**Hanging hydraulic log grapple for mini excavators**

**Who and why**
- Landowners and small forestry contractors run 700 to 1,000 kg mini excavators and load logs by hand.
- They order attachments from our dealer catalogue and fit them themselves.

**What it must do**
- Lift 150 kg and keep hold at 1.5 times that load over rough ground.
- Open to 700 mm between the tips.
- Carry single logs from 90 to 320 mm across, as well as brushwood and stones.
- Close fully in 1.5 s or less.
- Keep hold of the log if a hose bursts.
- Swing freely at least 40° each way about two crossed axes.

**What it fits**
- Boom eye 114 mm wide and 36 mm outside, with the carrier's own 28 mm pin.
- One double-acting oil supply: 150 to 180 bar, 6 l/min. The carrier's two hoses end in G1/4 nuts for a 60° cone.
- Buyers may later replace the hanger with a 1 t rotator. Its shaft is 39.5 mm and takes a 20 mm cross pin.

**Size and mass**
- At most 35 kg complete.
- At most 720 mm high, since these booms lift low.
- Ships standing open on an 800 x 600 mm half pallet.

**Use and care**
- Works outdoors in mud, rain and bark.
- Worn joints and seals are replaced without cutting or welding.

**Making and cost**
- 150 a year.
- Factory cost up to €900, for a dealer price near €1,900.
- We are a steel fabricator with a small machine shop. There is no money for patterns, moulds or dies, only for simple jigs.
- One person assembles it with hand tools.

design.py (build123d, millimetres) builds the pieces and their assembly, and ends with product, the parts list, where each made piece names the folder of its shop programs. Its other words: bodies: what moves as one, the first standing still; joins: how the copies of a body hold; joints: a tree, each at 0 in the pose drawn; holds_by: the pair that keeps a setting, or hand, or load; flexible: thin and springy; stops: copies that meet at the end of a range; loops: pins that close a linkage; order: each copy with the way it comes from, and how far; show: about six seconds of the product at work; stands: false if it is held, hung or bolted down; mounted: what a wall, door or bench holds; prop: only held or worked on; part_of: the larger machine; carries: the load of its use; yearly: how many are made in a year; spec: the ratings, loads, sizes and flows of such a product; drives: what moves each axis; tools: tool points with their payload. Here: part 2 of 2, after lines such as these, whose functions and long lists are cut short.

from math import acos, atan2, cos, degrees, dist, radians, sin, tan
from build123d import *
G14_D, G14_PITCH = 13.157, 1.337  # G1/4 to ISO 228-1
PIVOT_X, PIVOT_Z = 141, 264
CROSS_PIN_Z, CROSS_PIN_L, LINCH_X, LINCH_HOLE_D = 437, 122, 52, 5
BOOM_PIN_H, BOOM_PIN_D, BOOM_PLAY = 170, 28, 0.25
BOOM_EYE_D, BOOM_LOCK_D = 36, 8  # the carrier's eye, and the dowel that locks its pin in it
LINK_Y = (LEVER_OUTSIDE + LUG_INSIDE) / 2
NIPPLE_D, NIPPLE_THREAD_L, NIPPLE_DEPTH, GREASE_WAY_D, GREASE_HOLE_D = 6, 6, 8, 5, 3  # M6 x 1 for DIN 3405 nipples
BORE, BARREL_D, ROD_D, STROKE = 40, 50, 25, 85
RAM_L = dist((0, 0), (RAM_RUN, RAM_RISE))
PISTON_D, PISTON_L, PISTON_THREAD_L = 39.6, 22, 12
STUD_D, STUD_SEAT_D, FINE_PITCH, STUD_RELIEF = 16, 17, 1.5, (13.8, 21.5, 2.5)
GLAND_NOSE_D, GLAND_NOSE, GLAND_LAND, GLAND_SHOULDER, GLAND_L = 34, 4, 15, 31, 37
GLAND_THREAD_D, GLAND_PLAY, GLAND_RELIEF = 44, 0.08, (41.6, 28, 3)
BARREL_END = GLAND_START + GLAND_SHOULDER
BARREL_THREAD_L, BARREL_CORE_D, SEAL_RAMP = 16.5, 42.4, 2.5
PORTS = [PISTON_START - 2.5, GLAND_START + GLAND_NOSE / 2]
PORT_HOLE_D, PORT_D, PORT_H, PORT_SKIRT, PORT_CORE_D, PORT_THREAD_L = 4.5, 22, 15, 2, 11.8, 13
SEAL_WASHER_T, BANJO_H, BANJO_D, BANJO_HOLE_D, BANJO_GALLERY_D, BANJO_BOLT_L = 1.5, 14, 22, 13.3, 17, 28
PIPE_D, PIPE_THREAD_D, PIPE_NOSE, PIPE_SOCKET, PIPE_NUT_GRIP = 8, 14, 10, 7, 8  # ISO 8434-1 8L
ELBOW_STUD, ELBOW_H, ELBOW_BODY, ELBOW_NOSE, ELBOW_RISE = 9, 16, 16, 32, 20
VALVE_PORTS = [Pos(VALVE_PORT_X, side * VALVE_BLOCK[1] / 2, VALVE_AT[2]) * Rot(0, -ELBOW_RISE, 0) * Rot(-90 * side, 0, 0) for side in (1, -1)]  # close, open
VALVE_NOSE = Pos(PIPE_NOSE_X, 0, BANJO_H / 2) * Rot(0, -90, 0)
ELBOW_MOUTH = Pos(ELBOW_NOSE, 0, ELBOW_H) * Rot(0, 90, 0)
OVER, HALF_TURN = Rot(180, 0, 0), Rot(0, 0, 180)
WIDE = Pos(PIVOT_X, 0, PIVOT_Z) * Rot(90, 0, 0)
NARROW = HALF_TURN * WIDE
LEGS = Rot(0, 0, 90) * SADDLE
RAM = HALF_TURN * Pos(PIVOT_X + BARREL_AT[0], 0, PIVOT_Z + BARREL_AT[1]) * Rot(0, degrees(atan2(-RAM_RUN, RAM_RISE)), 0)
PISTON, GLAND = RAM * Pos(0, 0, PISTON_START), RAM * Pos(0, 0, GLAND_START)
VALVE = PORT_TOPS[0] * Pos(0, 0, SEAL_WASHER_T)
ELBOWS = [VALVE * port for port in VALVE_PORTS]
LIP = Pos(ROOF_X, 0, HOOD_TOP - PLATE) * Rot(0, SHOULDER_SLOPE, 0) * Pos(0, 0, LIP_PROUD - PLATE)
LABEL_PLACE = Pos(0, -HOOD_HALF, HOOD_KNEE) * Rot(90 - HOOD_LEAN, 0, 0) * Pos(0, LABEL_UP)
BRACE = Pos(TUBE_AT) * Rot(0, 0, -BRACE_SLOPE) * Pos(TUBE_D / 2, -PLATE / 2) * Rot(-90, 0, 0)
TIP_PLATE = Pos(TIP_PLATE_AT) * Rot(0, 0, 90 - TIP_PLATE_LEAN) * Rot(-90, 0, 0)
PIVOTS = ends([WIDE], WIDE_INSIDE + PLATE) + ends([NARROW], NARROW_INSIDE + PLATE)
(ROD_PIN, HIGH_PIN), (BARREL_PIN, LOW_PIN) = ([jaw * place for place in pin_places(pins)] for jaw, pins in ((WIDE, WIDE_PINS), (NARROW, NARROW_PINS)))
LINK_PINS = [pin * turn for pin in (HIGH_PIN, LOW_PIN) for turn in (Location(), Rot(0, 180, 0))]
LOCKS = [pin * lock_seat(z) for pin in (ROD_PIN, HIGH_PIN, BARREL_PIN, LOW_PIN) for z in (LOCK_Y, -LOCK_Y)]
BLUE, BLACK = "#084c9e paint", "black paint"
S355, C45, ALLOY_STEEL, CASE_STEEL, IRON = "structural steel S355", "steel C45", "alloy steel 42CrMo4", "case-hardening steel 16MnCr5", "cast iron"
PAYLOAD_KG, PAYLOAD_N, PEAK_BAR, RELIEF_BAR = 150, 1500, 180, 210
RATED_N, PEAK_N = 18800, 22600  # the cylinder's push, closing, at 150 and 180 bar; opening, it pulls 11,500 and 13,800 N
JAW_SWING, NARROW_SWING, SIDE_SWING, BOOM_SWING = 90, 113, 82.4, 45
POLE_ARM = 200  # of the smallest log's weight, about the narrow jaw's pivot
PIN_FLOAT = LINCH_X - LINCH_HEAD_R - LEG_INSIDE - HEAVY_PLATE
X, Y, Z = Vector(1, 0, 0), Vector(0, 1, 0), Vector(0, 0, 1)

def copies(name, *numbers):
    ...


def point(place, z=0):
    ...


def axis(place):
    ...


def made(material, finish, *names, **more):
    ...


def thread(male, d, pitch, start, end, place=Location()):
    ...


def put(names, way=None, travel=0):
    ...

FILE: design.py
PIVOT_PIN_COPIES = copies("Long pivot pin", 1, 2) + copies("Pivot pin", 1, 2)


def jaw_copies(jaw, k):
    pair = (2 * k - 1, 2 * k)
    return [*[f"{jaw} {part}-1" for part in ("tube", "brace", "tip plate")], *copies(f"{jaw} lever", 1, 2), *copies(f"{jaw} lug", 1, 2),
            *[copy for name in ("Jaw cheek", "Pin flag", "Flag screw", "Link pin") for copy in copies(name, *pair)], *PIVOT_PIN_COPIES[2 * k - 2:2 * k],
            f"Cylinder pin-{k}", *copies("Lock screw", *range(4 * k - 3, 4 * k + 1)), *copies("Grease nipple", *pair, pair[0] + 4, pair[1] + 4)]


def jaw_welds(jaw, cheeks):
    return [*[[f"{jaw} {part}-1", cheek, "weld"] for part in ("tube", "brace", "tip plate") for cheek in cheeks],
            *[[part, f"{jaw} tube-1", "weld"] for part in [f"{jaw} brace-1", *copies(f"{jaw} lever", 1, 2), *copies(f"{jaw} lug", 1, 2)]]]


def jaw_steps(jaw, frame, cheeks):
    sides = ((1, axis(frame)), (2, -axis(frame)))
    return [put(f"{jaw} tube-1"), *[put(f"{jaw} {part}-{k}", way, 130) for part in ("lever", "lug") for k, way in sides],
            put(f"{jaw} brace-1", Plane(frame * BRACE).x_dir, 30), *[put(cheeks[k - 1], way, 30) for k, way in sides], put(f"{jaw} tip plate-1", -Z, 80)]


def link_pin_steps(k):
    """A jaw's link pins go straight in from the sides; then they and its cylinder pin are locked."""
    return [*[put(name, axis(LINK_PINS[pin - 1]), 120) for pin in (2 * k - 1, 2 * k) for name in (f"Link pin-{pin}", f"Grease nipple-{4 + pin}")],
            put(copies("Lock screw", *range(4 * k - 3, 4 * k + 1)), axis(LOCKS[4 * k - 1]), 90)]


def pivot_steps(k):
    way = axis(PIVOTS[k - 1])
    return [{"group": f"pivot {k}", "steps": [put(PIVOT_PIN_COPIES[k - 1]), put(f"Pin flag-{k}", way, 15), put(f"Grease nipple-{k}", way, 10)]},
            put(f"@pivot {k}", way, 60), put(f"Flag screw-{k}", way, 15)]


OUT, PORT_UP = axis(RAM), axis(VALVE)

product = {
    "name": "Hydraulic log grapple with double-jointed hanger",
    "yearly": 150,
    "part_of": "mini excavator",
    "stands": False,
    "mounted": ["Boom pin-1"],
    "pieces": {
        **made(S355, BLUE, "Hood", "Lip", "Belly plate", "Long boss", "Short boss", "Wall rib", "Socket flange", "Socket",
               "Hanger cheek", "Hanger leg", "Hanger floor", "Hanger bar", "Jaw cheek", "Pin flag", "Link",
               *[f"{jaw} {part}" for jaw in ("Wide", "Narrow") for part in ("tube", "brace", "tip plate", "lever", "lug")]),
        **made("PET", "white plastic", "Data label"),  # printed "150 kg. Lift only what the jaws can close under. Both hoses rated for at least 295 bar."
        **made(C45, "blackened steel", "Cross pin", "Cylinder pin", "Link pin"),
        **made(ALLOY_STEEL, BLUE, "Long pivot pin", "Pivot pin"),  # quenched and tempered bar, running in hard bushes
        **made(CASE_STEEL, "blackened steel", "Pivot bush", "Eye bush", "Link bush"),
        **made(S355, BLACK, "Cylinder eye", "Barrel cap", "Port boss"),
        **made(S355, BLACK, "Barrel", threads=[thread(False, GLAND_THREAD_D, FINE_PITCH, BARREL_END, BARREL_END - BARREL_THREAD_L)]),
        **made(IRON, "blackened steel", "Gland", threads=[thread(True, GLAND_THREAD_D, FINE_PITCH, GLAND_LAND, GLAND_RELIEF[1])]),
        **made(C45, "chrome", "Piston rod", threads=[thread(True, STUD_D, FINE_PITCH, 0, STUD_RELIEF[1])]),
        **made(C45, "steel", "Piston", threads=[thread(False, STUD_D, FINE_PITCH, PISTON_THREAD_L, 0)]),
        # The hanger is sold with plain holes. The pin that it swings on, the eye between its cheeks and the dowel through both are the carrier's own
        "Boom pin": {"bought": f"boom pin {BOOM_PIN_D} of the carrier", "material": "steel", "finish": "steel", "prop": True},
        "Boom eye": {"bought": "boom eye of the carrier", "material": "steel", "finish": "steel", "prop": True},
        "Boom dowel": {"bought": f"ISO2338 {BOOM_LOCK_D}x{BOOM_EYE_D}", "prop": True},
        "Flange bolt": {"bought": "ISO4017 M8x30"},
        "Flange washer": {"bought": "ISO7089 M8"},
        "Flange nut": {"bought": "ISO7040 M8"},
        "Flag screw": {"bought": "ISO4017 M6x12", "finish": BLUE},
        "Lock screw": {"bought": "ISO4762 M5x16"},
        "Piston nut": {"bought": "ISO4035 M16x1.5"},  # jammed against the threaded piston
        "Gland O-ring": {"bought": "ORING 35x3", "material": "rubber NBR"},
        "Back-up ring": {"bought": "back-up ring 35.3 x 40 x 1.4, uncut, polyurethane 55 Shore D, 400 bar", "material": "TPU", "finish": "#e07020 plastic", "grams": 0.5},
        "Piston O-ring": {"bought": "ORING 14x2", "material": "rubber NBR"},  # 90 Shore A, since it has no back-up ring
        "Elbow O-ring": {"bought": "ORING 13x1.5", "material": "rubber NBR"},
        "Piston seal": {"bought": "piston seal 40 x 32.5 x 3.2, polyurethane, 400 bar", "material": "TPU", "finish": "#2a8f8a plastic", "grams": 1.5},
        "Rod seal": {"bought": "U-cup rod seal 25 x 33 x 5.7, polyurethane, 400 bar", "material": "TPU", "finish": "#2a8f8a plastic", "grams": 2},
        "Wiper": {"bought": "rod wiper 25 x 33 x 6, polyurethane", "material": "TPU", "finish": "#2a8f8a plastic", "grams": 1.5},
        "Guide ring": {"bought": "split guide ring 40 x 37 x 3.9", "material": "acetal (POM)", "finish": "#b5652a plastic", "grams": 1, "flexible": True},
        "Linch pin": {"bought": "linch pin 4.5 with spring clip ring", "material": "steel", "finish": "zinc steel", "grams": 7},
        "Linch ring": {"bought": "linch pin 4.5 with spring clip ring", "material": "spring steel", "finish": "zinc steel", "grams": 4.5, "flexible": True},
        "Grease nipple": {"bought": "funnel grease nipple DIN 3405 A M6 x 1", "material": "steel", "finish": "zinc steel", "grams": 2, "threads": [thread(True, NIPPLE_D, 1, 0, -NIPPLE_THREAD_L)]},
        "Sealing washer": {"bought": "copper washer DIN 7603 14 x 20 x 1.5", "material": "copper", "finish": "copper", "grams": 2.1},
        "Holding valve": {"bought": f"single overcentre valve G1/4, banjo mount, 350 bar, 20 l/min, pilot ratio 4.5, relief set to {RELIEF_BAR} bar", "material": "steel", "finish": "zinc steel", "grams": 450,
                          "threads": [thread(True, PIPE_THREAD_D, FINE_PITCH, 0, -PIPE_NOSE, VALVE_NOSE), *[thread(False, G14_D, G14_PITCH, 0, -PORT_THREAD_L, port) for port in VALVE_PORTS]]},
        "Banjo": {"bought": "banjo G1/4 with steel pipe 8 x 1.5, cut to length, 315 bar", "material": "steel", "finish": "zinc steel", "grams": 32},
        "Pipe nut": {"bought": "union nut 8L with cutting ring, ISO 8434-1, 315 bar", "material": "steel", "finish": "zinc steel", "grams": 16, "threads": [thread(False, PIPE_THREAD_D, FINE_PITCH, 0, PIPE_NUT_GRIP)]},
        "Banjo bolt": {"bought": "banjo bolt G1/4, 315 bar", "material": "steel", "finish": "zinc steel", "grams": 35, "threads": [thread(True, G14_D, G14_PITCH, -BANJO_H, -BANJO_BOLT_L)]},
        "Supply elbow": {"bought": "adjustable stud elbow G1/4 with lock nut, 60 degree cone, 350 bar", "material": "steel", "finish": "zinc steel", "grams": 70, "threads": [thread(True, G14_D, G14_PITCH, 0, -ELBOW_STUD)]},
    },
    "bodies": {
        "boom": ["Boom pin-1", "Boom eye-1", "Boom dowel-1"],
        "hanger": [*copies("Hanger cheek", 1, 2), *copies("Hanger leg", 1, 2), *copies("Hanger bar", 1, 2), "Hanger floor-1"],
        "cross pin": ["Cross pin-1", *copies("Linch pin", 1, 2), *copies("Linch ring", 1, 2)],
        "body": ["Hood-1", "Belly plate-1", "Data label-1", "Socket flange-1", "Socket-1", *copies("Flange washer", *range(1, 9)),
                 *[copy for name in ("Pivot bush", "Flange bolt", "Flange nut") for copy in copies(name, 1, 2, 3, 4)],
                 *[copy for name in ("Lip", "Long boss", "Short boss", "Wall rib") for copy in copies(name, 1, 2)]],
        "wide jaw": jaw_copies("Wide", 1),
        "narrow jaw": jaw_copies("Narrow", 2),
        "front link": ["Link-1", *copies("Link bush", 1, 2)],
        "rear link": ["Link-2", *copies("Link bush", 3, 4)],
        "barrel": ["Barrel-1", "Barrel cap-1", "Cylinder eye-1", "Eye bush-1", "Gland-1", "Gland O-ring-1", "Back-up ring-1", "Rod seal-1", "Wiper-1", *copies("Sealing washer", 1, 2, 3, 4),
                   "Holding valve-1", "Pipe nut-1", "Banjo-1", "Grease nipple-9", *[copy for name in ("Port boss", "Banjo bolt", "Supply elbow", "Elbow O-ring") for copy in copies(name, 1, 2)]],
        "rod": ["Piston rod-1", "Cylinder eye-2", "Eye bush-2", "Piston-1", "Piston O-ring-1", "Piston seal-1", "Piston nut-1", "Grease nipple-10", *copies("Guide ring", 1, 2)],
    },
    # Welds are 4 mm MAG fillets, 3 mm at the ports, a full-depth vee at the barrel's cap, and filled bevels at both eyes; their beads are not drawn
    # Bars through the pivot and pin holes, with sleeves between the plates, clock and space each jaw's plates in the welding jig; the holes are then reamed in line, from the pivot as datum.
    # Each flag is welded to its finished pin, on the outer side only.
    # The barrel is threaded and honed after its ports are welded on; the finished cylinder is proof-tested at 315 bar.
    # The gland, the flag screws and the lock screws are fitted with thread locker.
    "joins": [
        ["Belly plate-1", "Hood-1", "weld"],
        *[[copy, "Hood-1", "weld"] for name in ("Lip", "Long boss", "Short boss", "Wall rib") for copy in copies(name, 1, 2)],
        *[[f"Wall rib-{k}", boss, "weld"] for k in (1, 2) for boss in (f"Long boss-{k}", f"Short boss-{3 - k}")],
        *[[f"Pivot bush-{k}", boss, "press"] for k, boss in enumerate(copies("Long boss", 1, 2) + copies("Short boss", 1, 2), 1)],
        ["Data label-1", "Hood-1", "glue"],
        ["Socket-1", "Socket flange-1", "weld"],
        *[[leg, other, "weld"] for leg in copies("Hanger leg", 1, 2) for other in [*copies("Hanger cheek", 1, 2), "Hanger floor-1"]],
        *[[f"Hanger bar-{k}", f"Hanger leg-{k}", "weld"] for k in (1, 2)],
        *[[f"Linch pin-{k}", "Cross pin-1", "clamp"] for k in (1, 2)],  # each is loose in its hole, kept by its ring snapping over the pin's end
        *[["Boom dowel-1", copy, "press"] for copy in ("Boom eye-1", "Boom pin-1")],
        *jaw_welds("Wide", copies("Jaw cheek", 1, 2)),
        *jaw_welds("Narrow", copies("Jaw cheek", 3, 4)),
        *[[f"Pin flag-{k}", pin, "weld"] for k, pin in enumerate(PIVOT_PIN_COPIES, 1)],
        *[[f"Link bush-{k}", f"Link-{(k + 1) // 2}", "press"] for k in (1, 2, 3, 4)],
        *[[f"Eye bush-{k}", f"Cylinder eye-{k}", "press"] for k in (1, 2)],
        *[[copy, "Barrel-1", "weld"] for copy in ["Barrel cap-1", *copies("Port boss", 1, 2)]],
        ["Cylinder eye-1", "Barrel cap-1", "weld"],
        ["Cylinder eye-2", "Piston rod-1", "weld"],
    ],
    "joints": [
        # The hanger has no stop of its own on the boom: the carrier's nose sets this range
        {"name": "boom swing", "type": "hinge", "on": "boom", "moves": "hanger", "at": [0, 0, CROSS_PIN_Z + BOOM_PIN_H], "axis": list(Y), "range": [-BOOM_SWING, BOOM_SWING], "holds_by": "load"},
        {"name": "pin float", "type": "slide", "on": "hanger", "moves": "cross pin", "at": point(LEGS), "axis": list(X), "range": [-PIN_FLOAT, PIN_FLOAT]},
        {"name": "side swing", "type": "hinge", "on": "hanger", "moves": "body", "at": point(LEGS), "axis": list(X), "range": [-SIDE_SWING, SIDE_SWING], "holds_by": "load"},
        {"name": "wide jaw", "type": "hinge", "on": "body", "moves": "wide jaw", "at": point(WIDE), "axis": list(Y), "range": [0, JAW_SWING]},
        {"name": "narrow jaw", "type": "hinge", "on": "body", "moves": "narrow jaw", "at": point(NARROW), "axis": list(-Y)},
        {"name": "front link", "type": "hinge", "on": "wide jaw", "moves": "front link", "at": point(LINK_PINS[0], LINK_Y), "axis": list(Y)},
        {"name": "rear link", "type": "hinge", "on": "wide jaw", "moves": "rear link", "at": point(LINK_PINS[1], LINK_Y), "axis": list(Y)},
        {"name": "barrel eye", "type": "hinge", "on": "narrow jaw", "moves": "barrel", "at": point(RAM), "axis": list(Y)},
        {"name": "stroke", "type": "slide", "on": "barrel", "moves": "rod", "at": point(GLAND), "axis": list(OUT), "range": [0, STROKE]},
    ],
    "loops": [
        {"between": ["front link", "narrow jaw"], "at": point(LINK_PINS[3], LINK_Y), "axis": list(Y)},
        {"between": ["rear link", "narrow jaw"], "at": point(LINK_PINS[2], LINK_Y), "axis": list(Y)},
        {"between": ["rod", "wide jaw"], "at": point(RAM, RAM_L), "axis": list(Y)},
    ],
    "stops": [
        {"joint": "side swing", "at": -SIDE_SWING, "between": ["Hanger leg-1", "Flange bolt-1"]},
        {"joint": "side swing", "at": SIDE_SWING, "between": ["Hanger leg-1", "Flange bolt-2"]},
        {"joint": "pin float", "at": -PIN_FLOAT, "between": ["Linch pin-1", "Hanger leg-1"]},
        {"joint": "pin float", "at": PIN_FLOAT, "between": ["Linch pin-2", "Hanger leg-2"]},
        {"joint": "stroke", "at": 0, "between": ["Piston rod-1", "Barrel cap-1"]},
        {"joint": "stroke", "at": STROKE, "between": ["Piston-1", "Gland-1"]},
    ],
    # 6 l/min closes the jaws in 1.1 s, to a room of 73 mm, so they clamp an 80 mm pole. At 180 bar an even grip gives each 640 N m at most, and 410 N m when fully closed.
    # A log lies on the jaws, which close under it: with no friction, 150 kg asks 7 to 15 kN of the cylinder for logs of 80 to 360 mm.
    "drives": [{"joint": "stroke", "by": ["Barrel-1", "Piston-1"], "rated": RATED_N, "peak": PEAK_N, "speed": 80}],
    "tools": [{"on": "Wide tip plate-1", "at": point(WIDE * TIP_PLATE), "payload_kg": PAYLOAD_KG}],  # a log lies in both jaws, not on one tip
    # Supply: oil at 150 to 180 bar and 6 l/min from one double-acting valve on the carrier; there are no electrics.
    # The carrier's two hoses come in at the left shoulder and screw onto the elbows; the grapple has no hose of its own.
    # Close: Supply elbow-1, the holding valve's check, Banjo bolt-1, cap end. Open: Supply elbow-2, which pilots the valve open, steel pipe, Banjo bolt-2, rod end.
    # Stop: the carrier's valve is centred. The holding valve then locks the cap end, even if a hose bursts, and relieves it at 210 bar.
    # Closing against a shut return raises the rod end to 295 bar, which all its fittings bear.
    "order": [
        put("Hood-1"),
        *[put(boss, axis(place), 45) for boss, place in zip(copies("Long boss", 1, 2) + copies("Short boss", 1, 2), PIVOTS)],
        put("Lip-1", axis(LIP), 30), put("Lip-2", axis(HALF_TURN * LIP), 30),
        put(copies("Wall rib", 1, 2), -Z, 70),
        put("Belly plate-1", -Z, 20),
        *[put(f"Pivot bush-{k}", axis(place), 45) for k, place in enumerate(PIVOTS, 1)],
        {"group": "socket", "steps": [put("Socket flange-1"), put("Socket-1", Z, 20)]},
        put("@socket", Z, 20),
        put(copies("Flange washer", 1, 2, 3, 4), Z, 20), put(copies("Flange bolt", 1, 2, 3, 4), Z, 40),
        put(copies("Flange washer", 5, 6, 7, 8), -Z, 170), put(copies("Flange nut", 1, 2, 3, 4), -Z, 170),
        {"group": "gland", "steps": [put("Gland-1"), put("Rod seal-1", OUT, 25), put("Wiper-1", OUT, 15), put("Back-up ring-1", -OUT, 20), put("Gland O-ring-1", -OUT, 20)]},
        {"group": "piston", "steps": [put("Piston-1"), put("Piston seal-1", OUT, 20), put("Guide ring-1", -OUT, 15), put("Guide ring-2", OUT, 15)]},
        {"group": "rod", "steps": [put("Piston rod-1"), put("Cylinder eye-2", OUT, 20), put("Eye bush-2", Y, 60), put("Grease nipple-10", PORT_UP, 10), put("@gland", -OUT, 200),
                                   put("Piston O-ring-1", -OUT, 35), put("@piston", -OUT, 40), put("Piston nut-1", -OUT, 15)]},
        {"group": "valve", "steps": [put("Holding valve-1"), *[put(f"{name}-{k}", axis(place), 15) for k, place in enumerate(ELBOWS, 1) for name in ("Elbow O-ring", "Supply elbow")],
                                     put("Pipe nut-1", OUT, 15), put("Banjo-1", OUT, 25)]},
        {"group": "cylinder", "steps": [put("Barrel-1"), put(copies("Port boss", 1, 2), PORT_UP, 15), put("Barrel cap-1", -OUT, 15), put("Cylinder eye-1", -OUT, 15),
                                        put("Eye bush-1", Y, 60), put("Grease nipple-9", -PORT_UP, 10), put("@rod", OUT, 200),
                                        *[put(names, PORT_UP, 35) for names in (copies("Sealing washer", 1, 2), "@valve", copies("Sealing washer", 3, 4), copies("Banjo bolt", 1, 2))]]},
        *[{"group": f"link {k}", "steps": [put(f"Link-{k}"), put(copies("Link bush", 2 * k - 1, 2 * k), Y, 25)]} for k in (1, 2)],
        {"group": "wide jaw", "steps": [*jaw_steps("Wide", WIDE, copies("Jaw cheek", 1, 2)), put("@cylinder", -X, 60), put("Cylinder pin-1", axis(ROD_PIN), 180),
                                        put("@link 1", -X, 90), put("@link 2", -X, 90), *link_pin_steps(1)]},
        put("@wide jaw", X, 360),
        *pivot_steps(1), *pivot_steps(2),
        {"group": "narrow jaw", "steps": jaw_steps("Narrow", NARROW, copies("Jaw cheek", 3, 4))},
        put("@narrow jaw", -X, 100),
        # The barrel's pin passes through the pivot that is still empty, and the link pins through the holes in the cheeks.
        *pivot_steps(4), put("Cylinder pin-2", axis(BARREL_PIN), 180), *pivot_steps(3), *link_pin_steps(2),
        {"group": "hanger", "steps": [put("Hanger floor-1"), put("Hanger leg-1", X, 20), put("Hanger leg-2", -X, 20), put(copies("Hanger bar", 1, 2), -Z, 120),
                                      put("Hanger cheek-1", -Y, 20), put("Hanger cheek-2", Y, 20)]},
        put("@hanger", Z, 70),
        put("Cross pin-1", X, 110),
        *[put([f"Linch pin-{k}", f"Linch ring-{k}"], Z, 50) for k in (1, 2)],
        put("Data label-1", axis(LABEL_PLACE), 10),
        put("Boom eye-1", Z, 60), put("Boom pin-1", Y, 140), put("Boom dowel-1", Z, 40),
    ],
    "show": [
        {"move": {"stroke": STROKE - 1}, "seconds": 1.5},
        {"move": {"boom swing": 15}, "seconds": 0.8},
        {"move": {"boom swing": -15, "side swing": 20}, "seconds": 1},
        {"move": {"boom swing": 0, "side swing": -20}, "seconds": 1},
        {"move": {"side swing": 0}, "seconds": 0.6},
        {"move": {"stroke": 0}, "seconds": 1.5},
    ],
    "carries": [{"on": ["Wide tip plate-1", "Narrow tip plate-1"], "newtons": PAYLOAD_N}],
    "spec": {
        "grams": 29300,
        "size": [774, 281, 636],
        "mates": [["Supply elbow-1", "G1/4"], ["Supply elbow-2", "G1/4"]],
        "loads": [{"in": "Barrel-1", "bar": RELIEF_BAR}, {"joint": "stroke", "newtons": PEAK_N}],
        "work": [{"drive": "stroke", "by": "fluid", "out": jaw, "travel": swing, "newtons": PAYLOAD_N * arm, "rated": RATED_N}
                 for jaw, swing, arm in (("wide jaw", JAW_SWING, PIVOT_X), ("narrow jaw", NARROW_SWING, POLE_ARM))],
        "flows": [{"of": "oil", "bar": PEAK_BAR, "in": point(elbow * ELBOW_MOUTH, -8), "out": point(RAM * Pos((BORE + core) / 4, 0), along), "bore": 3}
                  for elbow, along, core in zip(ELBOWS, PORTS, (ROD_D, GLAND_NOSE_D))],
    },
}
